Hand-over after the visit to the network integrator.

They fit out small offices and schools and need a managed 24-port 10-gigabit Ethernet rack switch with two 25-gigabit uplinks. The copper ports take RJ45 plugs (IEC 60603-7), the uplinks SFP28 modules (SFF-8432, INF-8074i). No power over Ethernet. Volume: 20,000 a year.

**Fit.** One unit (44.45 mm) of an EIA-310 19-inch rack: M6 holes 465.1 mm apart across and 31.75 mm in height, 450 mm clear between the posts. Their wall cabinets have front posts only, with other gear directly above and below. Depth at most 320 mm with everything that sticks out, cords aside. One person lifts it in: 5.5 kg at most. 12 mm label tape must fit above the copper ports.

**Duty.** Day and night, with air entering at the front at up to 40 °C and leaving at the rear. No single cooling failure may stop it. Mains is 100 to 240 V through a C14 inlet, 120 W at most. Their standby unit gives 11.5 V and 8.7 A through a keyed six-way plug (4.2 mm pitch, panel cut-out 17 x 13 mm) and must take over without a break. A snagged cord must not pull out.

**Handling.** Expect a 250 N hand push on the top, 250 N sideways at a rear corner, and a 90 N pull on a seated module. Patch cords and modules are changed while it runs. The installer wants to read its state at the front without a laptop, and to restart it there, but never by accident. For IEC 62368-1, no rear opening wider than 5 mm.

**Maker.** A sheet-metal and electronics-assembly firm. It has no plating line, and its deburring drums take nothing as large as a rack case.

# The design

## What the cabinet and the heat ask for

The standby unit sets the power limit: 11.5 V x 8.7 A = 100 W. Six four-port PHY chips at 7.5 W, a switch chip at 18 W and four fans at 2.8 W take 74 W. The rest is for modules, converters and losses.

With an air rise of 18 K, 100 W needs 100 / (1200 J/m³K x 18 K) = 4.6 l/s.

With front posts only, the whole unit hangs as a bracket. At 4.63 kg, with the weight at mid-depth, the moment is 45 N x 0.142 m = 6.4 Nm.

## Options weighed

| Choice | Taken | Alternative | Why it loses |
|---|---|---|---|
| Ports | one row of 24 | two rows of 12 | two 12.5 mm jacks reach 34.6 mm up, leaving 9 mm for 12 mm tape |
| Supply behind the board | 127 mm side across | 127 mm side front to back | it ends at 304 mm; the fan behind it and the rear wall make 325 mm |
| 40 mm fans | four | three | with one stopped, I estimate 4.2 l/s |
| Front panel | part of the cover | part of the tray | the board would have to slide forward into its windows, dragging over the foam seal below it |
| Case sheet | 1.0 mm | 1.5 mm | tray and cover weigh about 2.6 kg; half as much again makes 5.9 kg |
| Rack flanges | separate, 3.0 mm | bent from the 1.0 mm cover | a ninth of the section modulus: about 545 MPa from the weight and the sideways push |

## A full front

Three eight-port jacks at 14.3 mm pitch fill the middle. A 1.3 inch touch screen fits on the left, and two uplink cages and the reset hole on the right. The reset plunger stands 2 mm behind the face of a 2 mm hole, so only a pin reaches it.

The port windows end at 22.35 mm and the air slots begin at 39.05 mm, which leaves 16.7 mm for labels.

## Drawing air through thin slots

Five slots of 74.4 x 1.5 mm give 556 mm². At 4.6 l/s the air moves at 8.3 m/s and loses about 115 Pa, so I choose fans for pressure: 310 Pa each at zero flow. A 40 mm frame just stands in the 40.5 mm between floor and rear flange.

Air passes over the jacks and through the PHY sinks. Two baffles above the board and a foam dam below it then turn much of it into the switch chip's sink. A 26.5 mm gap at the left leads to the supply, a 6.5 mm gap at the right draws air past the uplinks.

The switch sink has 24 fins, 25.5 mm high and 60 mm long: 0.073 m². At a cautious 15 W/m²K, 18 W raises it 16 K over its air. Sprung push pins, about 9 N each, press the sinks on their pads.

## A case pushed home over a finished board

The tray has floor, inner sides and rear wall. The cover has top, sides, front and a 12 mm lip under the front. It is lowered 13 mm forward of its place and pushed back. Flared tongues on the tray ride over the lip, and eight tabs meet the inside of the rear wall. Twenty-two countersunk M3 screws close it.

Edges have 0.2 mm of clearance, bridged by screws and by 31 dimples 0.25 mm high. In 0.8 mm sheet the 0.9 mm screw heads would stand through.

Hexagon posts behind the PHY sinks stop 0.2 mm under the lid, as do the baffles. The sinks stay 1.2 mm under it, so a push goes to the floor first.

## Hanging from two ears

The weight pulls each lower rack screw with 6.4 Nm / 31.75 mm / 2 = 100 N. A 250 N push sideways, 270 mm back, adds 250 x 270 / 465 / 2 = 73 N. The same push on the top adds 250 x 270 / 31.75 / 2 = 1063 N, and ears of 2.0 mm would see over 700 MPa. At 3.0 mm, over an 8.35 mm lever, they see (100 + 1063) x 8.35 / (21.6 x 3.0² / 6) = 300 MPa, and about 45 MPa sideways. Their S350GD yields from 350 MPa.

These ears fill 448.4 of the 450 mm between the posts. Their inner bend, 3.0 mm in radius, needs more: at the post's edge it stands 1.0 mm behind the flange. So a 2 mm packing strip lies between flange and post.

## Cages that hold a module

We stamp the cages ourselves, since their roofs also aim the light pipes. Phosphor bronze strip, bought nickel-plated, needs no plating line and welds without boiling off zinc.

A sprung tongue in the floor catches the module's post. At 90 N the strips beside its eye see 90 / (2.1 x 0.25) = 171 MPa, and the 1.95 mm bar in front up to 90 x 3.95 / 8 / (0.25 x 1.95² / 6) = 280 MPa in bending. The pull leaves through ten side pins: 90 / 2.0 mm² = 45 MPa of shear.

The module's card lies 2.75 mm over the 0.25 mm floor, so the connector must be ordered with its slot centred 3.0 mm over the board.

## Two feeds

The 12 V supply and the 11.5 V standby are each to reach the board through a transistor that works as a diode; neither transistor is in the model yet. The higher one will then feed the board, and neither will feed the other. Bridges in the rear wall take a tie for each cord.

## Pieces and how they are made

| Piece | Material | Process and what it asks |
|---|---|---|
| Tray, cover | galvanised steel 1.0 | progressive dies; burrs inward and hand edges coined, since neither fits the drums; cover painted, contact faces masked |
| Ears | galvanised steel S350GD, 3.0 | progressive die, slots pierced after the bend; tumbled, painted; symmetric, so one piece serves both sides |
| Ear packing | galvanised steel 2.0 | blanked, tumbled; symmetric too |
| Cage shells, floors | phosphor bronze 0.25 | progressive die, laser welds |
| Cage fingers | phosphor bronze 0.05 | progressive die, wrapped, welded |
| Main board | FR4, 2.0 | ten layers, reflow, then through-hole solder |
| Heat sinks | aluminium 6063 | extruded, sawn, drilled, anodised; one section each |
| Screen carrier, baffles | PC-ABS V0 | moulded, with draft |
| Light pipes | PC | moulded, polished |
| Dust plugs | TPE | moulded |
| Pads; insulator; air dam | silicone; PC V0 film; foam | die-cut |
| Pin springs | spring steel | coiled |

Bought: jacks with magnetics and lamps, uplink connectors, chips, screen, reset switch, fans, open-frame supply, inlets, push pins, lid posts and fasteners.

## Order of assembly

1. Clinch standoffs, nuts and earth stud into the tray.
2. Weld the cages; solder the board; snap in the light pipes; pin down the sinks.
3. Fit fans, inlets and earth lug, then insulator, air dam and supply.
4. Screw down board, posts, baffles and carrier; tape the screen into its carrier; plug in the leads.
5. Push the cover home and screw it; test; fit dust plugs and ears; tape the packing behind the ears' flanges.

## Check against the brief

| Target | Verdict |
|---|---|
| 24 copper ports, two uplinks | Missed so far. The interfaces fit, but data lanes and converter feedback are still to be laid out on the board, and the model doesn't have them. Then the links are to be tested |
| Rack fit | Met: 43.7 mm high, 448.4 mm between the posts, with packing to clear the ears' bends. Rear sag to be tested: only 0.75 mm is free per unit |
| Depth 320 mm | Met: 290.6 mm, from dust plugs to fan screws |
| Mass 5.5 kg | Met: 4.63 kg |
| 12 mm tape | Met: 16.7 mm |
| 40 °C, front to rear | To be tested. Supply air is estimated at 46 °C, and it derates from 50 °C |
| One cooling failure | To be tested: an estimated 5.1 l/s with one fan stopped. The fans have no flaps, so air runs back through a dead one |
| Mains, 120 W | To be tested; 100 W expected |
| Standby takes over | Missed so far. The two feed transistors are still to be laid out on the board; then the change-over is to be tested. The keyed six-way socket has its 17 x 13 mm cut-out and bears 15 A |
| Cords held | Bridges provided; pull to be tested |
| 250 N on top | To be tested. Hung in the rack, the ears see 300 MPa and yield from 350 MPa; how far the rear dips is part of the test. On a bench, an estimated 10 N still reaches the switch chip |
| 250 N sideways | To be tested; about 45 MPa |
| 90 N on a module | To be tested. The bend of the cage's rear wall is the doubtful spot; its stress is to be worked out first |
| Changes while running | All from the front; to be tested |
| State and restart at the front | Touch screen and pin-hole reset provided; working to be tested |
| Rear openings 5 mm | Met in width: 4.8 mm holes, and 3 mm slots at the cord bridges. The slots' 14 mm length is still to be checked against the standard |
| 20,000 a year | Dies and moulds suit it; not costed |

Two weak spots remain in the shield. The slots are half a wave long at 2.0 GHz, and the lip's contacts, 28 mm apart elsewhere, leave 60 mm at the middle. Emissions are to be measured before release; if they are too high, the slots must be divided and the lip given a contact at its middle. If the air falls short, a second row of slots still fits above the tape.

design.py (build123d, millimetres) builds the pieces and their assembly, and ends with product, the parts list, where each made piece names the folder of its shop programs. Its other words: bodies: what moves as one, the first standing still; joins: how the copies of a body hold; joints: a tree, each at 0 in the pose drawn; holds_by: the pair that keeps a setting, or hand, or load; flexible: thin and springy; cables: drawn only; order: each copy with the way it comes from, and how far; show: about six seconds of the product at work; stands: false if it is held, hung or bolted down; mounted: what a wall, door or bench holds; comes_out: pulls right out; limbs: a latch, tab or flap that bends as part of its piece; yearly: how many are made in a year; spec: the ratings, loads, sizes and flows of such a product; tools: tool points with their payload. Part 1 of 2:

FILE: design.py
"""24-port 10GbE rack switch, 1U: a tray carries board, supply and fans; a wrap-round cover is lowered on it and pushed home."""
from math import radians, sin, tan

from build123d import *


# Case; the front face is y = 0
WIDTH, DEPTH, HEIGHT = 442.4, 285, 43.7
SHEET, BEND_R = 1.0, 0.8
KNEE = SHEET + BEND_R  # outside radius of a bend
MID = HEIGHT / 2
SEAM = 0.2  # gap where two edges of the case meet
EDGE_BREAK = 0.2  # coined on the case's cut edges where a hand meets them
LIP, LIP_Y = 12, 7.5  # under the front, and its row of screws and dimples
LIP_SCREWS, LIP_DIMPLES = [[s * (30 + 28 * i) for s in (-1, 1) for i in row] for row in ((0, 3, 6), (1, 2, 4, 5))]
TAB_PITCH, TAB_W, TAB_LOW, TAB_Z, RELIEF = 60, 10, 32, 36, 1.5  # the cover's tabs, screwed to the rear wall
TAB_X = [(i - 3.5) * TAB_PITCH for i in range(8)]
TAB_NOTCH = TAB_W + 2 * RELIEF
COLLAR_D, COLLAR_H = 4, 1.1  # drawn and tapped M3
CASE_SCREWS = [(7.2, MID + 14.5), (7.2, MID - 14.5), (30.5, 6), (258, 8)]  # y, z on each side
CASE_SINK_D, CASE_HOLE_D = 5.5, 4.1  # for undercut heads, which end within the sheet
EAR_SCREWS = [(y, MID + dz) for y in (18.4, 43.4) for dz in (-13, 13)]
M3_CLEAR, M4_CLEAR = 3.2, 4.6

# Front
BLOCK_X = [-127.1 + i * 117.5 for i in range(3)]
PORT_PITCH = 14.3
PORT_X = [(i - 3.5) * PORT_PITCH for i in range(8)]
PORTS = [x + dx for x in BLOCK_X for dx in PORT_X]
WINDOW_W, WINDOW_H, WINDOW_Z = 115.8, 13, 15.85
CAGE_X = [176.4, 192.7]
MOUTH_W, MOUTH_H = 15, 10.4
NOTCH_W, NOTCH_H = 6.5, 1.4  # under each mouth, for a module's latch post
LAMP_HOLE, LAMP_Z = 2.8, 23.2
SCREEN_X, SCREEN_HOLE, SCREEN_R = -204.8, 23.3, 2.2
RESET_X, RESET_Z, RESET_D = 206.7, 4.9, 2
RESET_Y, RESET_STROKE = SHEET + 1, 0.25  # the plunger behind the hole
VENT_X = [7.6 + i * 77.6 for i in range(-2, 3)]
VENT_L, VENT_W, VENT_Z = 74.4, 1.5, 39.8

# Ears: EIA-310 rack 19, 1U
RACK_W, RACK_HOLES_X, RACK_HOLES_Z = 482.6, 465.1, 31.75
EAR_T, EAR_R, EAR_H, EAR_L, EAR_CORNER = 3.0, 3.0, 43.2, 50, 3.5
EAR_SLOT_L, EAR_SLOT_W, EAR_SINK_D = 9.5, 6.8, 7.5  # the slots end short of the bend
PACKING_T = 2.0  # keeps the ears' inner bends off the posts

# Tray
TRAY_X = WIDTH / 2 - SHEET - SEAM  # outside of a side wall
TRAY_TOP, WALL_TOP = HEIGHT - SHEET - SEAM, HEIGHT - 2 * SHEET
WALL_FRONT, WALL_NOSE_Z, FLOOR_FRONT, FLANGE = 2.4, 2.5, 16, 15
JOGGLE, JOGGLE_ANGLE, JOGGLE_Y, FLARE_ANGLE, FLARE_Y = SHEET + SEAM, 30, 12.9, 20, 4.2
TONGUE_FROM, TONGUE_TO = 20, 215
DIMPLE_D, DIMPLE_H = 2, 0.25  # they bridge the seams, and press on the cover's bare inside
WALL_DIMPLES = [(60 + 30 * i, 8) for i in range(8)]
FLANGE_X = [x + TAB_PITCH / 2 for x in TAB_X[:-1]]  # a length of flange with a dimple between each two tabs
STANDOFF_D, CASE_NUT_D, EAR_NUT_D, WASHER_T = 5.4, 4.2, 5.4, 0.5
EARTH_AT, LUG_Z, LUG_T, LUG_L = (-160, 263), SHEET + WASHER_T, 0.8, 15

# Rear: standard 40 mm fans, IEC 60320 C14 mains inlet and DC backup inlet
FAN_X = FLANGE_X[1:5]  # the first stands behind the supply
FAN, FAN_L, FAN_BORE, FAN_HOLES, FAN_HOLE_D, FAN_CLEAR = 40, 20, 38.4, 32, 3.5, 4.4
REAR_Z, REAR_IN = TRAY_TOP / 2, DEPTH - SHEET
GRILLE_D, GRILLE_PITCH = 4.8, 6.4
GRILLE = [((i + j / 2) * GRILLE_PITCH, j * GRILLE_PITCH * sin(radians(60)))
          for j in range(-2, 3) for i in range(-4, 5) if i * i + i * j + j * j <= 7]
MAINS_X, MAINS_CUT, MAINS_FLOOR, MAINS_TAB = -190, (27.5, 20), 15.5, 9
MAINS_PINS = [(-7, -2), (7, -2), (0, 2)]  # live, neutral, earth
LOOP_X, LOOP_L, LOOP_W, LOOP_H = [-155, 185], 14, 3, 2.5  # bridges to tie the two cords to
BACKUP_X, BACKUP_CUT, BACKUP_L, DC_PITCH = 160, (17, 13), 16, 4.2
DC_PINS = [(i, j) for j in (-0.5, 0.5) for i in (-1, 0, 1)]  # in pitches

# Main board
BOARD_W, BOARD_FRONT, BOARD_REAR, BOARD_T = 429, 1.5, 170, 2.0
STANDOFF_H = 7
DECK = STANDOFF_H + BOARD_T  # top of the board
CHIP_X, CHIP_Y = CHIP_AT = (10, 138)  # off centre, so that the wider gap beside the baffles leads to the supply
PHY_AT = [(x + s * 2 * PORT_PITCH, 66) for x in BLOCK_X for s in (-1, 1)]
PHY_SIZE, CHIP_SIZE, CHIP_H, PAD_T = 19, 31, 2.5, 0.5
CARRIER_SCREWS = [(SCREEN_X + dx, 23) for dx in (-5.5, 5.5)]
CARRIER_PEGS, CARRIER_PEG_D, CARRIER_PEG_HOLE = [(dx, 8) for dx in (-7, 7)], 2, 2.1
BOARD_SCREWS = [(208, 23), *[(x, 36) for x in (*BLOCK_X, 164)], *[(x, 163) for x in (-205, CHIP_X - 90, CHIP_X + 90, 205)]]
POSTS, POST_H = [(x, 94) for x, _ in PHY_AT], 33  # spacers behind the sinks take a push on the lid down to the floor
BAFFLE_X, BAFFLE_HOLES = [CHIP_X + s * 127.5 for s in (-1, 1)], [(-62, 6), (62, 6)]
BAFFLE_SCREWS = [(x - dx, CHIP_Y - dy) for x in BAFFLE_X for dx, dy in BAFFLE_HOLES]
BOARD_HOLES = BOARD_SCREWS + POSTS + CARRIER_SCREWS + BAFFLE_SCREWS
SUPPLY_PLUG, BACKUP_PLUG, FEED_PITCH, FEED_H = (CHIP_X - 110, 160), (CHIP_X + 110, 160), 3, 18  # Micro-Fit 3.0, and its height mated
SCREEN_PLUG, FLEX_PITCH = (SCREEN_X, 44), 0.5  # FFC socket
FAN_PLUGS = [(CHIP_X + dx, 163) for dx in (-76, -61, 61, 76)]

# Heat sinks
SINK_Z = DECK + CHIP_H + PAD_T
SINK_BASE, SINK_H = 4, 29.5
FIN_PITCH, FIN_ROOT, FIN_TIP, FIN_R = 4, 1.4, 1.1, 0.5
PHY_SINK = {"fins": 14, "length": 44, "pins": [(s * 18, s * 15) for s in (-1, 1)]}
CHIP_SINK = {"fins": 26, "length": 60, "pins": [(sx * 26, sy * 22) for sx in (-1, 1) for sy in (-1, 1)]}
PIN_HOLE, SPRING_D, SPRING_WIRE, SPRING_L, SPRING_FREE = 3.0, 4.6, 0.5, 8, 12.5
PINS = [(x + dx, y + dy) for (x, y), sink in [*[(at, PHY_SINK) for at in PHY_AT], (CHIP_AT, CHIP_SINK)] for dx, dy in sink["pins"]]

# Jacks: IEC 60603-7 RJ45, heights above the board
JACK_W, JACK_L, JACK_LOW, JACK_TOP, JACK_FOOT, SHIELD = 115.2, 28, 0.6, 13.1, 10, 0.2
PORT_W, PORT_H, PORT_FLOOR = 11.9, 6.8, 2.7
LATCH_W, LATCH_H, KEY_W, KEY_H = 6.3, 8.5, 4.06, 10
CATCH, PLUG_STOP, NOSE_STOP, WIRE_PITCH = 2.4, 8.6, 11.4, 1.02
PORT_LAMP, PORT_LAMP_AT = (2.8, 1.6), (5.1, 11.5)
JACK_PEGS, JACK_PEG_D, JACK_HOLE = [(s * 3 * PORT_PITCH, 12) for s in (-1, 1)], 3.1, 3.25
JACK_LEGS, JACK_LEG_W, JACK_LEG_HOLE = [(x, JACK_L - SHIELD / 2) for x in PORT_X], 1, 1.2

# Uplinks: SFF-8432 cage, heights above the board
CAGE_W, CAGE_H, CAGE_L, CAGE_T = 14, 8.95, 48.8, 0.25
CAGE_TOP = CAGE_H + 2 * CAGE_T
CAGE_R, CAGE_REAR_R = 0.5, 0.75  # bends in phosphor bronze, across and along its grain
MOUTH_Z = DECK + CAGE_TOP / 2
CAGE_PINS, CAGE_PIN_W, CAGE_PIN_L, CAGE_PIN_HOLE = [13, 21, 29, 37, 45], 0.8, 2.8, 1.05
CAGE_REAR_PIN, CAGE_NOSE = 5.5, 10.5  # the nose overhangs the board
CAGE_ARCH_W, CAGE_ARCH_H = 7, 0.5  # the earthed rear wall stands clear of the module's supply tracks
CAGE_VENTS, CAGE_VENT_D = [(x, y) for x in (-3.5, 3.5) for y in (22, 28, 34, 40)], 2.5
FLOOR_L, FLOOR_TABS, FLOOR_TAB_W, SLIT = 35, [2.5, 17, 25, 33], 3, 0.5
LATCH_TONGUE, LATCH_TIP, LATCH_KNEE, LATCH_ROOT, LATCH_LEAD = 5, 0.4, 1.6, 19, 30  # its tip swings down into the notch
LATCH_EYE, LATCH_EYE_Y, LATCH_RISE = 2.9, 3.8, 0.7  # INF-8074i: the eye begins 2.35 behind the mouth, 8.3 under the roof
SOCKET_Y, SOCKET_L = 38.4, 9.2
CARD_Z = 2.75  # INF-8074i: the middle of a module's card over its underside
SOCKET_SLOT_Z = CAGE_T + CARD_Z  # the module rests on the cage's floor
SOCKET_PEGS, SOCKET_HOLE = [(s * 4.8, SOCKET_L / 2) for s in (-1, 1)], 1.55
PIPE = 2.2  # square light pipe
PIPE_Y, PIPE_GAP, PIPE_PROP_Y, PIPE_REAR, PIPE_RIB = 53, 1.3, 17, 64, 2
GUIDE_L, GUIDE_GAP, GUIDE_H = 4, PIPE + 0.2, 1.2  # lips that aim the pipe at its hole
GUIDE_ROOT, GUIDE_CUT = 0.5, 2.9  # the opening that each is bent up from, from the roof's middle
FORK_Y, FORK_W, FORK_T, FORK_H, FORK_SLIT, FORK_BARB, FORK_HOLE = 58, 3.4, 1.6, 6, 1.1, 0.55, 3.9
PLUG_W, PLUG_H, PLUG_FACE, PLUG_L, PLUG_WALL = 14.4, 9.6, 3, SOCKET_Y - 0.2, 2.2

# Earthing fingers round cages and jacks, on a band behind the front
FINGER_T, FINGER_R, FINGER_W, FINGER_PRESS = 0.05, 0.2, 2.6, 0.2
FINGER_TIP, FINGER_CREST, FINGER_ROOT, BAND_FRONT, BAND_REAR = 0.1, 1.3, 7, 7.5, 9.5
CAGE_FINGERS = {"top": [-3, 0, 3], "side": [-1.5, 1.5], "bottom": [-5.2, 5.2]}
JACK_FINGERS = {"top": PORT_X, "side": [-3, 3], "bottom": PORT_X}
CAGE_NOTCHES = [*FLOOR_TABS, (BAND_FRONT + BAND_REAR) / 2]  # in the walls, for the floor and the band

# Screen body, its carrier and the air baffles
LCD_W, LCD_H, LCD_FRONT, LCD_BACK = 26, 29, 1.4, 3.4
PLASTIC, CARRIER_W, CARRIER_RIM, FOOT_W, FOOT_REAR = 1.8, 26, 1.0, 19, 28
BAFFLE_L, BAFFLE_H, BAFFLE_FOOT, BAFFLE_RIBS, DRAFT = 150, TRAY_TOP - DECK, 11, [-54, 0, 54], 0.6
DAM_L, DAM_W, DAM_T, DAM_Y = 436, 8, 8, CHIP_Y + 2  # foam under the board, drawn free; the board squeezes it by a quarter

# Supply, 3 x 5 inch open frame
PSU_AT, PSU_L, PSU_W, PSU_T = (-145, 215), 127, 76.2, 1.6
PSU_HOLES = [(sx * 57.8, sy * 32.4) for sx in (-1, 1) for sy in (-1, 1)]
PSU_SCREWS = [(PSU_AT[0] + x, PSU_AT[1] + y) for x, y in PSU_HOLES]
PSU_TERMINALS, PSU_TERMINAL_H = [(-58, 10), (58, -8)], 10  # mains, 12 V
FILM_T, FILM_MARGIN, FILM_HOLE = 0.5, 4, 6

UP = (Align.CENTER, Align.CENTER, Align.MIN)
DOWN = (Align.CENTER, Align.CENTER, Align.MAX)
BACK_UP = (Align.CENTER, Align.MIN, Align.MIN)
LOW = (Align.CENTER, Align.MIN)


def across(y):
    """The plane at y, with x and z as its axes; it faces the front."""
    return Plane.XZ.offset(-y)


def strip(points, thickness, radius):
    """Section of bent sheet, from the corners of its middle line."""
    with BuildSketch() as section:
        with BuildLine():
            FilletPolyline(points, radius=radius + thickness / 2)
        trace(line_width=thickness)
    return section.sketch


def span(x, y, z):
    """A block between two values of each coordinate."""
    return Solid.make_box(*(abs(b - a) for a, b in (x, y, z)), Plane(origin=(min(x), min(y), min(z))))


def on_sides(x, places):
    """Places on the right side, then the left, with z pointing outward."""
    return [Pos(s * x, y, z) * Rot(Y=s * 90) for s in (1, -1) for y, z in places]


def on_rear(y):
    return [Pos(x, y, TAB_Z) * Rot(X=-90) for x in TAB_X]


def on_underside(z, places):
    return [Pos(x, LIP_Y, z) * Rot(X=180) for x in places]


def make_cover():
    half, t = WIDTH / 2, SHEET / 2
    with BuildPart() as cover:
        with BuildSketch(across(KNEE)):  # top and sides
            add(strip([(t - half, 0), (t - half, HEIGHT - t), (half - t, HEIGHT - t), (half - t, 0)], SHEET, BEND_R))
        extrude(amount=KNEE - DEPTH)
        with BuildSketch(Plane.YZ):  # front and lip
            add(strip([(LIP, t), (t, t), (t, HEIGHT - t), (LIP, HEIGHT - t)], SHEET, BEND_R))
        extrude(amount=half - KNEE, both=True)
        add(span((-half, half), (0, SHEET), (KNEE, HEIGHT - KNEE)))
        for s in (-1, 1):
            add(span((s * half, s * (half - SHEET)), (SHEET + SEAM, KNEE), (0, HEIGHT - KNEE)))
        fillet(cover.edges().filter_by(Axis.X).group_by(Axis.Y)[-1].group_by(Axis.Z)[0], SHEET)
        rim = cover.faces().sort_by(Axis.Y)[-1].edges().sort_by(SortBy.LENGTH)[-2:]  # it runs on down the sides and under them
        lip = cover.faces().sort_by_distance((0, LIP, t))[0].edges().filter_by(Axis.X)
        corners = cover.faces().sort_by(Axis.Y)[0].edges().filter_by(Axis.Z)
        chamfer(rim + lip + corners, EDGE_BREAK)
        with Locations([(x, REAR_IN - KNEE - SHEET / 2, HEIGHT - SHEET) for x in TAB_X]):
            Box(TAB_NOTCH, 2 * KNEE, SHEET, align=BACK_UP, mode=Mode.SUBTRACT)
        with BuildSketch([Plane.YZ.offset(x) for x in TAB_X]):  # tabs
            add(strip([(REAR_IN - 2 * KNEE, HEIGHT - t), (REAR_IN - t, HEIGHT - t), (REAR_IN - t, TAB_LOW)], SHEET, BEND_R))
        extrude(amount=TAB_W / 2, both=True)
        with Locations(on_rear(REAR_IN)):
            Cylinder(COLLAR_D / 2, SHEET + COLLAR_H, align=DOWN)
            Hole(3 / 2, SHEET + COLLAR_H)
        with Locations(on_sides(half, CASE_SCREWS) + on_underside(0, LIP_SCREWS)):
            CounterSinkHole(CASE_HOLE_D / 2, CASE_SINK_D / 2, SHEET, 90)
        with Locations(on_sides(half, EAR_SCREWS)):
            Hole(M4_CLEAR / 2, SHEET)
        with BuildSketch(across(0)):
            with Locations([(x, WINDOW_Z) for x in BLOCK_X]):
                RectangleRounded(WINDOW_W, WINDOW_H, 0.5)
            with Locations([(x, VENT_Z) for x in VENT_X]):
                SlotOverall(VENT_L, VENT_W)
            with Locations([(x, MOUTH_Z) for x in CAGE_X]):
                Rectangle(MOUTH_W, MOUTH_H)
            with Locations([(x, MOUTH_Z - MOUTH_H / 2) for x in CAGE_X]):
                RectangleRounded(NOTCH_W, 2 * NOTCH_H, 0.5)
            with Locations([(x, LAMP_Z) for x in CAGE_X]):
                RectangleRounded(LAMP_HOLE, LAMP_HOLE, 0.3)
            with Locations((SCREEN_X, MID)):
                RectangleRounded(SCREEN_HOLE, SCREEN_HOLE, SCREEN_R)
            with Locations((RESET_X, RESET_Z)):
                Circle(RESET_D / 2)
        extrude(amount=-SHEET, mode=Mode.SUBTRACT)
    return cover.part


def tongue_path():
    """Middle line of a tongue over the cover's lip, as y and z: a flared tip, the flat, the joggle, the floor."""
    t = SHEET / 2
    flare, ramp = (FLARE_Y - WALL_FRONT) * tan(radians(FLARE_ANGLE)), JOGGLE / tan(radians(JOGGLE_ANGLE))
    return [(WALL_FRONT, t + JOGGLE + flare), (FLARE_Y, t + JOGGLE), (JOGGLE_Y, t + JOGGLE), (JOGGLE_Y + ramp, t), (FLOOR_FRONT, t)]


def make_tray():
    t, inner = SHEET / 2, TRAY_X - KNEE
    with BuildPart() as tray:
        with BuildSketch(across(FLOOR_FRONT)):  # floor and side walls
            add(strip([(t - TRAY_X, WALL_TOP), (t - TRAY_X, t), (TRAY_X - t, t), (TRAY_X - t, WALL_TOP)], SHEET, BEND_R))
        extrude(amount=FLOOR_FRONT + KNEE - DEPTH)
        with BuildSketch(Plane.YZ):  # rear wall
            add(strip([(DEPTH - FLANGE, t), (DEPTH - t, t), (DEPTH - t, REAR_Z)], SHEET, BEND_R))
        extrude(amount=inner, both=True)
        add(span((-TRAY_X, TRAY_X), (REAR_IN, DEPTH), (KNEE, TRAY_TOP - KNEE)))
        with BuildSketch([Plane.YZ.offset(x) for x in FLANGE_X]):  # flange under the lid
            add(strip([(DEPTH - t, REAR_Z), (DEPTH - t, TRAY_TOP - t), (DEPTH - FLANGE, TRAY_TOP - t)], SHEET, BEND_R))
        extrude(amount=(TAB_PITCH - TAB_NOTCH) / 2, both=True)
        with BuildSketch(Plane.YZ.offset(TONGUE_FROM), Plane.YZ.offset(-TONGUE_TO)):
            add(strip(tongue_path(), SHEET, BEND_R))
        extrude(amount=TONGUE_TO - TONGUE_FROM)
        add(span((RELIEF - TONGUE_FROM, TONGUE_FROM - RELIEF), (LIP + SEAM, FLOOR_FRONT), (0, SHEET)))
        for s in (-1, 1):
            wall = (s * TRAY_X, s * (TRAY_X - SHEET))
            add(span(wall, (WALL_FRONT, FLOOR_FRONT), (WALL_NOSE_Z, WALL_TOP)))
            add(span(wall, (DEPTH - KNEE, REAR_IN - SEAM), (KNEE, WALL_TOP)))
        rear = tray.faces().sort_by(Axis.Y)[-1].edges()
        top = rear.group_by(Axis.Z)[-1].filter_by(lambda edge: edge.length < TAB_PITCH / 2)  # between the flanges
        front = tray.edges().sort_by_distance((0, LIP + SEAM, 0))[:1]
        chamfer(rear.filter_by(Axis.Z) + top + front, EDGE_BREAK)
        for d, places in ((CASE_NUT_D, CASE_SCREWS), (EAR_NUT_D, EAR_SCREWS)):  # for clinch nuts
            with Locations(on_sides(TRAY_X, places)):
                Hole(d / 2, SHEET)
        with Locations(on_underside(JOGGLE, LIP_SCREWS)):
            Cylinder(COLLAR_D / 2, SHEET + COLLAR_H, align=DOWN)
            Hole(3 / 2, SHEET + COLLAR_H)
        with Locations(on_rear(DEPTH)):
            CounterSinkHole(CASE_HOLE_D / 2, CASE_SINK_D / 2, SHEET, 90)
        with Locations(on_sides(TRAY_X, WALL_DIMPLES) + on_underside(JOGGLE, LIP_DIMPLES) + [Pos(x, DEPTH - FLANGE / 2, TRAY_TOP) for x in FLANGE_X]):
            for z, mode in ((0, Mode.ADD), (-SHEET, Mode.SUBTRACT)):
                with Locations((0, 0, z)):
                    Cone(DIMPLE_D / 2 + DIMPLE_H, DIMPLE_D / 2, DIMPLE_H, align=UP, mode=mode)
        with BuildSketch():
            with Locations(BOARD_HOLES + PSU_SCREWS):
                Circle(STANDOFF_D / 2)
            with Locations(EARTH_AT):
                Circle(4 / 2)
        extrude(amount=SHEET, mode=Mode.SUBTRACT)
        with BuildSketch(across(DEPTH)):
            with Locations([(x, REAR_Z) for x in FAN_X]):
                with Locations(GRILLE):
                    Circle(GRILLE_D / 2)
                with GridLocations(FAN_HOLES, FAN_HOLES, 2, 2):
                    Circle(FAN_CLEAR / 2)
            for x, cut in ((MAINS_X, MAINS_CUT), (BACKUP_X, BACKUP_CUT)):
                with Locations((x, REAR_Z)):
                    RectangleRounded(*cut, 0.5)
            with Locations([(x, REAR_Z) for x in LOOP_X]):
                Rectangle(LOOP_L, LOOP_W)
        extrude(amount=SHEET, mode=Mode.SUBTRACT)
        with BuildSketch(Plane.XY.offset(REAR_Z)):
            arch = [(-LOOP_L / 2, 0), (LOOP_H - LOOP_L / 2, LOOP_H), (LOOP_L / 2 - LOOP_H, LOOP_H), (LOOP_L / 2, 0)]
            with Locations([(x, REAR_IN) for x in LOOP_X]):
                Polygon(arch + [(x, y + SHEET) for x, y in reversed(arch)], align=None)
        extrude(amount=LOOP_W / 2, both=True)
    return tray.part

def make_ear():
    """The right ear, about the case's front edge at half height; turned over, it is the left one."""
    t, reach = EAR_T / 2, (RACK_W - WIDTH) / 2
    with BuildPart() as ear:
        with BuildSketch():
            add(strip([(t, EAR_L), (t, t), (reach, t)], EAR_T, EAR_R))
        extrude(amount=EAR_H / 2, both=True)
        fillet(ear.edges().filter_by(Axis.Y).group_by(Axis.X)[-1] + ear.edges().filter_by(Axis.X).group_by(Axis.Y)[-1], EAR_CORNER)
        with BuildSketch(across(0)):
            with Locations([((RACK_HOLES_X - WIDTH) / 2, s * RACK_HOLES_Z / 2) for s in (-1, 1)]):
                SlotOverall(EAR_SLOT_L, EAR_SLOT_W)
        extrude(amount=-EAR_T, mode=Mode.SUBTRACT)
        with Locations(Plane.YZ.offset(EAR_T)), Locations([(y, z - MID) for y, z in EAR_SCREWS]):
            CounterSinkHole(M4_CLEAR / 2, EAR_SINK_D / 2, EAR_T, 90)
    return ear.part


def make_ear_packing():
    """Placed like the ear, it lies behind the flange; its notches are open towards the bend."""
    with BuildPart() as packing:
        add(span((EAR_T + EAR_R + SEAM, (RACK_W - WIDTH) / 2), (EAR_T, EAR_T + PACKING_T), (-EAR_H / 2, EAR_H / 2)))
        fillet(packing.edges().filter_by(Axis.Y).group_by(Axis.X)[-1], EAR_CORNER)
        with BuildSketch(across(EAR_T)):
            with Locations([((RACK_HOLES_X - WIDTH - EAR_SLOT_L) / 2, s * RACK_HOLES_Z / 2) for s in (-1, 1)]):
                SlotOverall(2 * EAR_SLOT_L, EAR_SLOT_W)
        extrude(amount=-PACKING_T, mode=Mode.SUBTRACT)
    return packing.part


def board_outline():
    """Corners as x, y, radius; the front edge steps back for the cages' fingers, and again for their latches."""
    half, w = BOARD_W / 2, NOTCH_W / 2
    left, right = CAGE_X[0] - MOUTH_W / 2 - 1, CAGE_X[-1] + MOUTH_W / 2 + 1
    notches = [p for x in CAGE_X for p in ((x - w, CAGE_NOSE, 0), (x - w, LATCH_ROOT, 1), (x + w, LATCH_ROOT, 1), (x + w, CAGE_NOSE, 0))]
    return [(-half, BOARD_FRONT, 1), (left, BOARD_FRONT, 0), (left, CAGE_NOSE, 1), *notches, (right, CAGE_NOSE, 1), (right, BOARD_FRONT, 0),
            (half, BOARD_FRONT, 1), (half, BOARD_REAR, 3), (-half, BOARD_REAR, 3)]


def cage_pins():
    return [(s * x, y) for s in (-1, 1) for x, y in [*[((CAGE_W + CAGE_T) / 2, y) for y in CAGE_PINS], (CAGE_REAR_PIN, CAGE_L - CAGE_T / 2)]]


def make_main_board():
    holes = {M3_CLEAR: BOARD_HOLES,
             PIN_HOLE: PINS,
             JACK_HOLE: [(x + dx, y) for x in BLOCK_X for dx, y in JACK_PEGS],
             JACK_LEG_HOLE: [(x + dx, y) for x in BLOCK_X for dx, y in JACK_LEGS],
             CAGE_PIN_HOLE: [(x + dx, y) for x in CAGE_X for dx, y in cage_pins()],
             CARRIER_PEG_HOLE: [(SCREEN_X + dx, y) for dx, y in CARRIER_PEGS],
             SOCKET_HOLE: [(x + dx, SOCKET_Y + dy) for x in CAGE_X for dx, dy in SOCKET_PEGS],
             FORK_HOLE: [(x, FORK_Y) for x in CAGE_X]}
    with BuildPart() as board:
        with BuildSketch() as outline:
            Polygon([p[:2] for p in board_outline()], align=None)
            for x, y, r in board_outline():
                if r:
                    fillet(outline.vertices().sort_by_distance((x, y))[0], r)
            for d, places in holes.items():
                with Locations(places):
                    Circle(d / 2, mode=Mode.SUBTRACT)
        extrude(amount=BOARD_T)
    return board.part


def sink_section(sink):
    """Corners of the extruded profile; one fin is left out on each side for the push pins."""
    fins = [(i - (sink["fins"] - 1) / 2) * FIN_PITCH for i in range(sink["fins"])]
    half = fins[-1] + FIN_ROOT / 2
    comb = [(x + s * w / 2, z) for x in fins if x not in [dx for dx, _ in sink["pins"]]
            for s, w, z in ((-1, FIN_ROOT, SINK_BASE), (-1, FIN_TIP, SINK_H), (1, FIN_TIP, SINK_H), (1, FIN_ROOT, SINK_BASE))]
    return [(-half, 0), (half, 0), *reversed(comb[1:-1])]


def make_sink(sink):
    with BuildPart() as part:
        with BuildSketch(Plane.XZ) as section:
            Polygon(sink_section(sink), align=None)
            fillet(section.vertices(), FIN_R)
        extrude(amount=sink["length"] / 2, both=True)
        with Locations(sink["pins"]):
            Hole(M3_CLEAR / 2)
    return part.part


def make_phy_sink():
    return make_sink(PHY_SINK)


def make_switch_sink():
    return make_sink(CHIP_SINK)


def make_pad(size):
    with BuildPart() as pad:
        with BuildSketch():
            RectangleRounded(size, size, 1)
        extrude(amount=PAD_T)
    return pad.part


def make_phy_pad():
    return make_pad(PHY_SIZE)


def make_switch_pad():
    return make_pad(CHIP_SIZE)


def make_pin_spring():
    with BuildPart() as spring:
        Cylinder(SPRING_D / 2, SPRING_L, align=UP)
        Hole(SPRING_D / 2 - SPRING_WIRE)
    return spring.part


def make_cage_shell():
    t, x = CAGE_T / 2, (CAGE_W + CAGE_T) / 2
    roof = CAGE_TOP - t
    with BuildPart() as shell:
        with BuildSketch(across(0)):
            add(strip([(-x, 0), (-x, roof), (x, roof), (x, 0)], CAGE_T, CAGE_R))
        extrude(amount=CAGE_T + CAGE_REAR_R - CAGE_L)
        with BuildSketch(Plane.YZ):  # rear wall
            add(strip([(CAGE_L - 2, roof), (CAGE_L - t, roof), (CAGE_L - t, 0)], CAGE_T, CAGE_REAR_R))
        extrude(amount=CAGE_W / 2 - CAGE_R, both=True)
        with Locations([(s * x, y) for s in (-1, 1) for y in CAGE_PINS]):
            Box(CAGE_T, CAGE_PIN_W, CAGE_PIN_L, align=DOWN)
        with Locations([(s * CAGE_REAR_PIN, CAGE_L - t) for s in (-1, 1)]):
            Box(CAGE_PIN_W, CAGE_T, CAGE_PIN_L, align=DOWN)
        with Locations((0, CAGE_L - t)):
            Box(CAGE_ARCH_W, CAGE_T, CAGE_ARCH_H, align=UP, mode=Mode.SUBTRACT)
        with Locations([(0, y) for y in CAGE_NOTCHES]):
            Box(2 * CAGE_W, FLOOR_TAB_W + 0.1, CAGE_T, align=UP, mode=Mode.SUBTRACT)
        with Locations([(*at, CAGE_TOP) for at in CAGE_VENTS]):
            Hole(CAGE_VENT_D / 2, CAGE_T)
        with Locations([(s * (GUIDE_ROOT + GUIDE_CUT) / 2, PIPE_PROP_Y, CAGE_TOP) for s in (-1, 1)]):
            Box(GUIDE_CUT - GUIDE_ROOT, GUIDE_L + 2 * SLIT, CAGE_T, align=DOWN, mode=Mode.SUBTRACT)
        with BuildSketch(across(PIPE_PROP_Y)):  # lips for the light pipe
            lip, tip = GUIDE_GAP / 2 + t, CAGE_TOP + GUIDE_H
            add(strip([(-lip, tip), (-lip, roof), (lip, roof), (lip, tip)], CAGE_T, CAGE_R))
        extrude(amount=GUIDE_L / 2, both=True)
    return shell.part


def latch_path():
    """Middle line of the latch, drawn free: it follows the module up, whose post rides over the lead-in and drops into the eye."""
    t = CAGE_T / 2
    drop = (LATCH_KNEE - LATCH_TIP) * tan(radians(LATCH_LEAD))
    return [(LATCH_TIP, t + LATCH_RISE - drop), (LATCH_KNEE, t + LATCH_RISE), (LATCH_ROOT - SLIT, t), (LATCH_ROOT, t)]


def make_cage_floor():
    with BuildPart() as floor:
        with BuildSketch():
            Rectangle(CAGE_W, FLOOR_L, align=LOW)
            with Locations([(0, y) for y in FLOOR_TABS]):
                Rectangle(CAGE_W + 2 * CAGE_T, FLOOR_TAB_W)
            Rectangle(LATCH_TONGUE + 2 * SLIT, LATCH_ROOT, align=LOW, mode=Mode.SUBTRACT)
        extrude(amount=CAGE_T)
        with BuildSketch(Plane.YZ):
            add(strip(latch_path(), CAGE_T, CAGE_R))
        extrude(amount=LATCH_TONGUE / 2, both=True)
        with Locations((0, LATCH_EYE_Y)):
            Box(LATCH_EYE, LATCH_EYE, 3, mode=Mode.SUBTRACT)
    return floor.part


def finger_path(gap):
    """Middle line of a finger over its wall, drawn free: the window's inner rim, gap from the wall, presses its ramp down."""
    t = FINGER_T / 2
    rise = (gap + FINGER_PRESS - FINGER_T) * (FINGER_CREST - FINGER_TIP) / (SHEET - FINGER_TIP)
    return [(FINGER_TIP, t), (FINGER_CREST, t + rise), (FINGER_ROOT, t), (BAND_FRONT, t)]


def make_fingers(w, h, window_w, window_h, rows):
    """About the middle of a shield of w x h."""
    with BuildPart() as fingers:
        with BuildSketch(across(BAND_FRONT)):
            RectangleRounded(w + 2 * FINGER_T, h + 2 * FINGER_T, FINGER_R + FINGER_T)
            RectangleRounded(w, h, FINGER_R, mode=Mode.SUBTRACT)
        extrude(amount=BAND_FRONT - BAND_REAR)
        for turn, row, size, window in ((0, "top", h, window_h), (90, "side", w, window_w), (180, "bottom", h, window_h), (270, "side", w, window_w)):
            with BuildSketch([Plane(Rot(Y=turn) * Pos(u, 0, size / 2) * Plane.YZ.location) for u in rows[row]]):
                add(strip(finger_path((window - size) / 2), FINGER_T, FINGER_R))
            extrude(amount=FINGER_W / 2, both=True)
    return fingers.part


def make_cage_fingers():
    with BuildPart() as fingers:
        add(make_fingers(CAGE_W + 2 * CAGE_T, CAGE_TOP, MOUTH_W, MOUTH_H, CAGE_FINGERS))
        Box(NOTCH_W, 2 * BAND_REAR, CAGE_TOP, align=DOWN, mode=Mode.SUBTRACT)  # open under the latch
    return fingers.part


def make_light_pipe():
    """Its leg stands over a lamp on the board; the 45 degree face turns the light to the front."""
    top, low = LAMP_Z - DECK + PIPE / 2, LAMP_Z - DECK - PIPE / 2
    front, rear, barb = PIPE_Y - PIPE / 2, PIPE_Y + PIPE / 2, -BOARD_T - 0.2
    with BuildPart() as pipe:
        with BuildSketch(Plane.YZ):
            Polygon((0, low), (front, low), (front, PIPE_GAP), (rear, PIPE_GAP), (rear, low), (front, top), (0, top), align=None)
            with Locations((PIPE_PROP_Y, CAGE_TOP)):  # prop on the cage's roof
                Rectangle(PIPE_RIB, low - CAGE_TOP, align=LOW)
            with Locations((rear, FORK_H)):  # bridge to the post that stands on the board
                Rectangle(PIPE_REAR - rear, PIPE_RIB, align=Align.MIN)
            with Locations((PIPE_REAR - PIPE_RIB, 0)):
                Rectangle(PIPE_RIB, FORK_H, align=Align.MIN)
        extrude(amount=PIPE / 2, both=True)
        chamfer(pipe.faces().sort_by(Axis.Y)[0].edges(), 0.3)
        chamfer(pipe.faces().sort_by_distance((0, PIPE_PROP_Y, CAGE_TOP))[0].edges().filter_by(Axis.Y), CAGE_R)  # clears the lips' bends
        with BuildSketch(Plane.YZ):  # barbed fork through the board
            with Locations((FORK_Y, 0)):
                leg = [(FORK_W / 2, FORK_H), (FORK_W / 2, barb), (FORK_W / 2 + FORK_BARB, barb), (FORK_W / 2 - 0.1, barb - 2)]
                Polygon([(-y, z) for y, z in leg] + leg[::-1], align=None)
                Rectangle(FORK_SLIT, 2 * FORK_H, mode=Mode.SUBTRACT)
        extrude(amount=FORK_T / 2, both=True)
    return pipe.part


def make_dust_plug():
    """About the middle of the cage's mouth, pointing along z."""
    with BuildPart() as plug:
        with BuildSketch():
            RectangleRounded(PLUG_W, PLUG_H, 0.4)
        extrude(amount=-PLUG_FACE)
        with BuildSketch():
            RectangleRounded(CAGE_W - 0.1, CAGE_H - 0.1, 1)
        extrude(amount=PLUG_L, taper=1)
        with BuildSketch():  # ribs that grip the cage's sides
            with GridLocations(CAGE_W - 1, 4, 2, 2):
                Circle(0.8)
        extrude(amount=6, taper=1)
        with BuildSketch(Plane.XY.offset(PLUG_WALL - PLUG_FACE)):
            RectangleRounded(CAGE_W - 2 * PLUG_WALL, CAGE_H - 2 * PLUG_WALL, 0.5)
        extrude(amount=PLUG_L + PLUG_FACE, taper=-DRAFT, mode=Mode.SUBTRACT)
        with BuildSketch(Plane.XY.offset(-PLUG_FACE)):  # arrows
            with PolarLocations(3, 2, 90):
                Triangle(a=2.4, b=1.8, c=1.8, rotation=-90)
        extrude(amount=0.2, mode=Mode.SUBTRACT)
    return plug.part


def gusset(length, height):
    with BuildPart() as rib:
        with BuildSketch():
            Rectangle(1.4, length, align=LOW)
        with BuildSketch(Plane.XY.offset(height)):
            Rectangle(1.0, 1.5, align=LOW)
        loft()
    return rib.part


def make_screen_carrier():
    """Two pegs place it on the board, and a rim on the right places the screen; on the left the wall ends short of the case's nuts."""
    back, half = LCD_BACK + PLASTIC, LCD_W / 2 + 0.1
    lean = LCD_H * tan(radians(DRAFT))
    with BuildPart() as carrier:
        with BuildSketch(Plane.YZ.offset(half + CARRIER_RIM)):
            Polygon((LCD_FRONT + SEAM, 0), (back, 0), (back - lean, LCD_H), (LCD_FRONT + SEAM, LCD_H), align=None)
        extrude(amount=-CARRIER_W)
        add(span((-half, half), (0, LCD_BACK), (0, LCD_H)), mode=Mode.SUBTRACT)
        with BuildSketch() as foot:
            with Locations((0, LCD_BACK + 1)):
                Rectangle(FOOT_W, FOOT_REAR - LCD_BACK - 1, align=LOW)
            fillet(foot.vertices().group_by(Axis.Y)[-1], 2)
            with Locations([(x - SCREEN_X, y) for x, y in CARRIER_SCREWS]):
                Circle(3.4 / 2, mode=Mode.SUBTRACT)
        extrude(amount=PLASTIC)
        fillet(carrier.edges().filter_by(Axis.X).filter_by_position(Axis.Z, PLASTIC - 0.1, PLASTIC + 0.1).sort_by(Axis.Y)[0], PLASTIC / 3)
        with Locations((0, LCD_BACK + 1)):
            add(gusset(FOOT_REAR - back, 20))
        with Locations(CARRIER_PEGS):
            Cylinder(CARRIER_PEG_D / 2, PLASTIC, align=DOWN)
        chamfer(carrier.edges().group_by(Axis.Z)[0], 0.3)
    return carrier.part


def make_air_baffle():
    """Turns the air into the switch chip's sink; the gaps at the outer ends feed supply and uplinks."""
    with BuildPart() as baffle:
        with BuildSketch():
            Rectangle(BAFFLE_L, PLASTIC + 0.3)
        extrude(amount=BAFFLE_H, taper=DRAFT)
        with BuildSketch() as foot:
            Rectangle(BAFFLE_L - 2, BAFFLE_FOOT, align=LOW)
            fillet(foot.vertices().group_by(Axis.Y)[-1], 2)
            with Locations(BAFFLE_HOLES):
                Circle(M3_CLEAR / 2, mode=Mode.SUBTRACT)
        extrude(amount=PLASTIC)
        fillet(baffle.edges().filter_by(Axis.X).filter_by_position(Axis.Z, PLASTIC - 0.1, PLASTIC + 0.1).sort_by(Axis.Y)[0], PLASTIC / 3)
        with Locations([(x, 0) for x in BAFFLE_RIBS]):
            add(gusset(BAFFLE_FOOT - 1, 20))
    return baffle.part


def make_air_dam():
    with BuildPart() as dam:
        with BuildSketch():
            RectangleRounded(DAM_L, DAM_W, 1)
        extrude(amount=DAM_T)
    return dam.part


def make_insulator():
    with BuildPart() as film:
        with BuildSketch():
            RectangleRounded(PSU_L + 2 * FILM_MARGIN, PSU_W + 2 * FILM_MARGIN, 3)
            with Locations(PSU_HOLES):
                Circle(FILM_HOLE / 2, mode=Mode.SUBTRACT)
        extrude(amount=FILM_T)
    return film.part


# Bought units are drawn to their outlines, without signal pins, teeth, waves or clinch grooves
def make_jack_housing():
    with BuildPart() as housing:
        add(span((SHIELD - JACK_W / 2, JACK_W / 2 - SHIELD), (SHIELD, JACK_L - SHIELD), (JACK_LOW + SHIELD, JACK_TOP - SHIELD)))
        add(span((SHIELD - JACK_W / 2, JACK_W / 2 - SHIELD), (JACK_FOOT, JACK_L - SHIELD), (0, JACK_LOW + SHIELD)))
        with Locations(JACK_PEGS):
            Cylinder(JACK_PEG_D / 2, 3, align=DOWN)
        with Locations([(x, 0, PORT_FLOOR) for x in PORT_X]):
            Box(PORT_W, PLUG_STOP, PORT_H, align=BACK_UP, mode=Mode.SUBTRACT)
            Box(LATCH_W, NOSE_STOP, LATCH_H, align=BACK_UP, mode=Mode.SUBTRACT)
            Box(KEY_W, CATCH, KEY_H, align=BACK_UP, mode=Mode.SUBTRACT)
            with Locations((0, CATCH)):  # room for the latch behind its shoulders
                Box(LATCH_W, NOSE_STOP - CATCH, KEY_H, align=BACK_UP, mode=Mode.SUBTRACT)
            with Locations((0, 0, -0.5)):  # bed of the contacts
                Box(8 * WIRE_PITCH, PLUG_STOP, 0.5, align=BACK_UP, mode=Mode.SUBTRACT)
        with Locations([(x + PORT_LAMP_AT[0], 0, PORT_LAMP_AT[1]) for x in PORT_X]):
            Box(PORT_LAMP[0], 4, PORT_LAMP[1], mode=Mode.SUBTRACT)
    return housing.part


def make_jack_shield():
    with BuildPart() as shield:
        add(span((-JACK_W / 2, JACK_W / 2), (0, JACK_L), (JACK_LOW, JACK_TOP)))
        fillet(shield.edges().filter_by(Axis.Y), FINGER_R)
        add(span((SHIELD - JACK_W / 2, JACK_W / 2 - SHIELD), (SHIELD, JACK_L - SHIELD), (JACK_LOW + SHIELD, JACK_TOP - SHIELD)), mode=Mode.SUBTRACT)
        add(span((SHIELD - JACK_W / 2, JACK_W / 2 - SHIELD), (JACK_FOOT, JACK_L - SHIELD), (0, JACK_LOW + SHIELD)), mode=Mode.SUBTRACT)
        with BuildSketch(across(0)):
            with Locations([(x, PORT_FLOOR - 0.25) for x in PORT_X]):
                for w, h in ((PORT_W + 0.3, PORT_H + 0.7), (LATCH_W + 0.5, 9.5), (KEY_W + 0.5, KEY_H + 0.25)):
                    Rectangle(w, h, align=LOW)
            with Locations([(x + s * (PORT_W + 0.3) / 2, PORT_FLOOR + PORT_H / 2) for x in PORT_X for s in (-1, 1)]):
                Rectangle(0.3, 2.6, mode=Mode.SUBTRACT)  # tabs that earth a screened plug
            with Locations([(x + PORT_LAMP_AT[0], PORT_LAMP_AT[1]) for x in PORT_X]):
                Rectangle(*PORT_LAMP)
        extrude(amount=-SHIELD, mode=Mode.SUBTRACT)
        with Locations(JACK_LEGS):  # solder legs with shoulders
            Box(4, SHIELD, JACK_LOW, align=UP)
            Box(JACK_LEG_W, SHIELD, 3, align=DOWN)
    return shield.part


def make_jack_contacts():
    """The eight spring wires of one port on their carrier."""
    with BuildPart() as contacts:
        with Locations((0, SHIELD, -0.5)):
            Box(8 * WIRE_PITCH, PLUG_STOP - SHIELD, 0.2, align=BACK_UP)
        with BuildSketch([Plane.YZ.offset((i - 3.5) * WIRE_PITCH) for i in range(8)]):
            Polygon((SHIELD, -0.3), (1.2, -0.3), (8.4, 2.6), (8.4, 3), (1, 0.3), (SHIELD, 0.3), align=None)
        extrude(amount=0.22, both=True)
    return contacts.part


def make_port_lamp():
    with BuildPart() as lamp:
        Box(PORT_LAMP[0], 2, PORT_LAMP[1], align=(Align.CENTER, Align.MIN, Align.CENTER))
    return lamp.part


def make_uplink_connector():
    with BuildPart() as socket:
        Box(11.2, SOCKET_L, 5.4, align=BACK_UP)
        with Locations(SOCKET_PEGS):
            Cylinder(1.4 / 2, 1, align=DOWN)
        with Locations((0, 0, SOCKET_SLOT_Z)):
            Box(9.4, 2 * 6, 1.3, mode=Mode.SUBTRACT)
    return socket.part


def make_chip(size):
    with BuildPart() as chip:
        Box(size, size, 1.3, align=UP)
        Box(size - 1, size - 1, CHIP_H, align=UP)
    return chip.part


def make_push_pin():
    """From the underside of the board."""
    head = SINK_Z + SINK_BASE + SPRING_L - STANDOFF_H
    with BuildPart() as pin:
        with BuildSketch(Plane.XZ):
            Polygon((0, -2.5), (1, -2.5), (1.9, 0), (1.45, 0), (1.45, head), (2.8, head), (2.8, head + 1.2), (0, head + 1.2), align=None)
        revolve(axis=Axis.Z)
        Box(1, 4, 12, mode=Mode.SUBTRACT)
        with Locations((0, -2), (0, 2)):  # flats, so that the barb passes its hole once the slit is shut
            Box(4, 2, 3, align=DOWN, mode=Mode.SUBTRACT)
    return pin.part

def make_screen():
    with BuildPart() as screen:
        add(span((-LCD_W / 2, LCD_W / 2), (LCD_FRONT, LCD_BACK), (0, LCD_H)))
        with BuildSketch(across(0)):
            with Locations((0, MID - DECK)):
                RectangleRounded(SCREEN_HOLE - 0.6, SCREEN_HOLE - 0.6, SCREEN_R - 0.3)
        extrude(amount=-LCD_FRONT)
        chamfer(screen.faces().sort_by(Axis.Y)[0].edges(), 0.3)  # leads the glass into its window
    return screen.part


def make_reset_switch():
    """About its plunger's tip; it hangs under the board."""
    with BuildPart() as switch:
        add(span((-3, 3), (0.8, 4.4), (-1.5, STANDOFF_H - RESET_Z)))
        with BuildSketch(across(0)):
            Circle(1.25)
        extrude(amount=-2 - RESET_STROKE, mode=Mode.SUBTRACT)
    return switch.part


def make_reset_plunger():
    with BuildPart() as plunger:
        with BuildSketch(across(0)):
            Circle(1.2)
        extrude(amount=-2)
    return plunger.part

def make_fan_frame():
    """The outlet face is z = 0."""
    with BuildPart() as frame:
        with BuildSketch():
            RectangleRounded(FAN, FAN, 3)
        extrude(amount=FAN_L)
        chamfer(frame.edges().filter_by(Plane.XY), 0.5)
        Hole(FAN_BORE / 2)
        with GridLocations(FAN_HOLES, FAN_HOLES, 2, 2):
            Hole(FAN_HOLE_D / 2)
        with Locations((0, 0, 2)):
            with PolarLocations(0, 2, 45, 180):
                Box(FAN, 1.5, 2, align=UP)
            Cylinder(9, 2, align=UP)
            Cylinder(1.5, 14, align=UP)
    return frame.part


def make_fan_rotor():
    with BuildPart() as rotor:
        with Locations((0, 0, 12)):
            with PolarLocations(13.5, 5):
                Box(11, 0.8, 15, rotation=(40, 0, 0))
            Cylinder(FAN_BORE / 2 - 0.5, 15, mode=Mode.INTERSECT)
            Cylinder(10, 15)
        Cylinder(1.55, 16, align=UP, mode=Mode.SUBTRACT)
    return rotor.part


def make_supply():
    with BuildPart() as supply:
        Box(PSU_L, PSU_W, PSU_T, align=UP)
        with Locations(PSU_HOLES):
            Hole(3.6 / 2)
        with Locations(PSU_TERMINALS):
            Box(8, 16, PSU_TERMINAL_H, align=UP)
        with Locations((14, 0)):  # transformer
            Box(30, 32, 26, align=UP)
        with Locations((-40, 18)):  # filter choke
            Box(16, 22, 20, align=UP)
        with Locations((-10, 0), (36, 0)):  # heat sinks
            Box(4, 64, 28, align=UP)
        with Locations((-30, -16)):  # capacitors
            Cylinder(11, 28, align=UP)
        with Locations((46, 0)), GridLocations(0, 13, 1, 3):
            Cylinder(5, 20, align=UP)
    return supply.part


def inlet_body(cut, length):
    """A snap-in panel socket: the panel's outer face is z = 0, the flange stands on it."""
    w, h = cut[0] - 0.2, cut[1] - 0.2
    with BuildPart() as body:
        with BuildSketch():
            RectangleRounded(w + 3, h + 3, 2)
        extrude(amount=2.5)
        with BuildSketch():
            RectangleRounded(w, h, 1)
        extrude(amount=-length)
        with BuildSketch(Plane.XZ):  # barbs
            Polygon((-w / 2 - 0.6, -SHEET), (-w / 2, -4), (w / 2, -4), (w / 2 + 0.6, -SHEET), align=None)
        extrude(amount=3, both=True)
    return body.part


def make_mains_inlet():
    with BuildPart() as inlet:
        add(inlet_body(MAINS_CUT, 18))
        with BuildSketch(Plane.XY.offset(-MAINS_FLOOR)) as recess:
            Rectangle(24.25, 16.3)
            chamfer(recess.vertices().group_by(Axis.Y)[-1], 4.5)
        extrude(amount=18, mode=Mode.SUBTRACT)
        for (x, y), length in zip(MAINS_PINS, (12, 12, 15)):
            with Locations((x, y, -MAINS_FLOOR)):
                Box(2, 4, length, align=UP)
                Box(0.8, 4.8, MAINS_TAB, align=DOWN)
    return inlet.part


def make_backup_inlet():
    with BuildPart() as inlet:
        add(inlet_body(BACKUP_CUT, BACKUP_L))
        with BuildSketch(Plane.XY.offset(-8)) as recess:
            Rectangle(13.8, 9.6)
            chamfer(recess.vertices()[0], 1.5)  # key
            with Locations([(i * DC_PITCH, j * DC_PITCH) for i, j in DC_PINS]):
                Rectangle(1.1, 1.1, mode=Mode.SUBTRACT)
        extrude(amount=10.5, mode=Mode.SUBTRACT)
    return inlet.part


def make_washer(bore, outside, thickness):
    with BuildPart() as washer:
        Cylinder(outside / 2, thickness, align=UP)
        Hole(bore / 2)
    return washer.part


def make_earth_lug():
    with BuildPart() as lug:
        add(make_washer(4.3, 8, LUG_T))
        add(span((-LUG_L, -3), (-2, 2), (0, LUG_T)))
        add(span((-LUG_L, -8), (-2, 2), (0, 3.6)))
    return lug.part


def make_nut():
    with BuildPart() as nut:
        with BuildSketch():
            RegularPolygon(7 / 2, 6, major_radius=False)
            Circle(4 / 2, mode=Mode.SUBTRACT)
        extrude(amount=3.2)
    return nut.part


def make_clinch_nut(d, shank, outside, height):
    with BuildPart() as nut:
        Cylinder(outside / 2, height, align=UP)
        Cylinder(shank / 2, 0.9, align=DOWN)
        Hole(d / 2)
    return nut.part


def make_post():
    with BuildPart() as post:
        with BuildSketch():
            RegularPolygon(5.5 / 2, 6, major_radius=False)
        extrude(amount=POST_H)
        Cylinder(3 / 2, 6, align=DOWN)
        with Locations((0, 0, POST_H)):
            Hole(3 / 2, 6)
    return post.part


def make_stud():
    with BuildPart() as stud:
        Cylinder(4 / 2, 10, align=UP)
    return stud.part


def make_screw(d, length, head_d, head_h=0, sunk=0):
    """A cross-recessed screw: a pan head head_h high, or a countersunk head sunk deep."""
    with BuildPart() as screw:
        Cylinder(d / 2, length, align=DOWN)
        if sunk:
            Cone(head_d / 2 - sunk, head_d / 2, sunk, align=DOWN)
        else:
            Cylinder(head_d / 2, head_h, align=UP)
            fillet(screw.edges().sort_by(Axis.Z)[-1], head_h / 2)
        with BuildSketch(Plane.XY.offset(head_h)):
            Rectangle(d, d / 4)
            Rectangle(d / 4, d)
        extrude(amount=-d / 4, mode=Mode.SUBTRACT)
    return screw.part


if __name__ == "__main__":
    ear, packing, housing, shield, contacts, lamp = make_ear(), make_ear_packing(), make_jack_housing(), make_jack_shield(), make_jack_contacts(), make_port_lamp()
    shell, cage_floor, socket, pipe, plug = make_cage_shell(), make_cage_floor(), make_uplink_connector(), make_light_pipe(), make_dust_plug()
    phy, phy_pad, phy_sink, push_pin, spring = make_chip(PHY_SIZE), make_phy_pad(), make_phy_sink(), make_push_pin(), make_pin_spring()
    cage_fingers, jack_fingers = make_cage_fingers(), make_fingers(JACK_W, JACK_TOP - JACK_LOW, WINDOW_W, WINDOW_H, JACK_FINGERS)
    fan_frame, fan_rotor, baffle, post = make_fan_frame(), make_fan_rotor(), make_air_baffle(), make_post()
    standoff, case_nut, ear_nut = make_washer(3, STANDOFF_D, STANDOFF_H), make_clinch_nut(3, CASE_NUT_D, 6.3, 1.5), make_clinch_nut(4, EAR_NUT_D, 7.9, 2)
    wave_washer, toothed_washer = make_washer(M3_CLEAR, 7, WASHER_T), make_washer(4.3, 8, WASHER_T)
    seats = [Pos(*at, DECK) for at in BOARD_SCREWS] + [Pos(*at, STANDOFF_H + PSU_T) for at in PSU_SCREWS]
    seats += [Pos(*at, DECK + PLASTIC) for at in CARRIER_SCREWS + BAFFLE_SCREWS]
    post_seats = [Pos(*at, DECK) for at in POSTS]
    board_screw, fan_screw = make_screw(3, 8, 5.6, 2.4), make_screw(4, 10, 7, 2.6)
    case_screw, ear_screw = make_screw(3, 5, CASE_SINK_D, sunk=0.9), make_screw(4, 8, EAR_SINK_D, sunk=1.75)
    fans = [Pos(x, REAR_IN, REAR_Z) * Rot(X=90) for x in FAN_X]
    outward = Rot(X=-90) * Rot(Z=180)
    assembly = Compound(children=[
        Location() * make_tray(),  # Tray-1
        Location() * make_cover(),  # Cover-1
        Pos(WIDTH / 2, 0, MID) * ear,  # Rack ear-1
        Pos(-WIDTH / 2, 0, MID) * Rot(Y=180) * ear,  # Rack ear-2
        Pos(WIDTH / 2, 0, MID) * packing,  # Ear packing-1
        Pos(-WIDTH / 2, 0, MID) * Rot(Y=180) * packing,  # Ear packing-2
        Pos(0, 0, STANDOFF_H) * make_main_board(),  # Main board-1
        *[Pos(x, 0, DECK) * housing for x in BLOCK_X],  # Jack housing
        *[Pos(x, 0, DECK) * shield for x in BLOCK_X],  # Jack shield
        *[Pos(x, 0, WINDOW_Z) * jack_fingers for x in BLOCK_X],  # Jack fingers
        *[Pos(x, 0, DECK + PORT_FLOOR) * contacts for x in PORTS],  # Jack contacts
        *[Pos(x + PORT_LAMP_AT[0], 0, DECK + PORT_LAMP_AT[1]) * lamp for x in PORTS],  # Port lamp
        *[Pos(x, 0, DECK) * shell for x in CAGE_X],  # Cage shell
        *[Pos(x, 0, DECK) * cage_floor for x in CAGE_X],  # Cage floor
        *[Pos(x, 0, MOUTH_Z) * cage_fingers for x in CAGE_X],  # Cage fingers
        *[Pos(x, SOCKET_Y, DECK) * socket for x in CAGE_X],  # Uplink connector
        *[Pos(x, 0, DECK) * pipe for x in CAGE_X],  # Light pipe
        *[Pos(x, 0, MOUTH_Z) * Rot(X=-90) * plug for x in CAGE_X],  # Dust plug
        Pos(SCREEN_X, 0, DECK) * make_screen_carrier(),  # Screen carrier-1
        Pos(SCREEN_X, 0, DECK) * make_screen(),  # Touch screen-1
        Pos(RESET_X, RESET_Y, RESET_Z) * make_reset_switch(),  # Reset switch-1
        Pos(RESET_X, RESET_Y, RESET_Z) * make_reset_plunger(),  # Reset plunger-1
        Pos(*CHIP_AT, DECK) * make_chip(CHIP_SIZE),  # Switch chip-1
        Pos(*CHIP_AT, DECK + CHIP_H) * make_switch_pad(),  # Switch thermal pad-1
        Pos(*CHIP_AT, SINK_Z) * make_switch_sink(),  # Switch heat sink-1
        *[Pos(*at, DECK) * phy for at in PHY_AT],  # PHY chip
        *[Pos(*at, DECK + CHIP_H) * phy_pad for at in PHY_AT],  # PHY thermal pad
        *[Pos(*at, SINK_Z) * phy_sink for at in PHY_AT],  # PHY heat sink
        *[Pos(*at, STANDOFF_H) * push_pin for at in PINS],  # Push pin
        *[Pos(*at, SINK_Z + SINK_BASE) * spring for at in PINS],  # Pin spring
        *[Pos(x, CHIP_Y, DECK) * Rot(Z=180) * baffle for x in BAFFLE_X],  # Air baffle
        Pos(0, DAM_Y, SHEET) * make_air_dam(),  # Air dam-1
        *[place * fan_frame for place in fans],  # Fan frame
        *[place * fan_rotor for place in fans],  # Fan rotor
        Pos(*PSU_AT, SHEET) * make_insulator(),  # Insulator-1
        Pos(*PSU_AT, STANDOFF_H) * make_supply(),  # Power supply-1
        Pos(MAINS_X, DEPTH, REAR_Z) * outward * make_mains_inlet(),  # Mains inlet-1
        Pos(BACKUP_X, DEPTH, REAR_Z) * outward * make_backup_inlet(),  # Backup inlet-1
        Pos(*EARTH_AT) * make_stud(),  # Earth stud-1
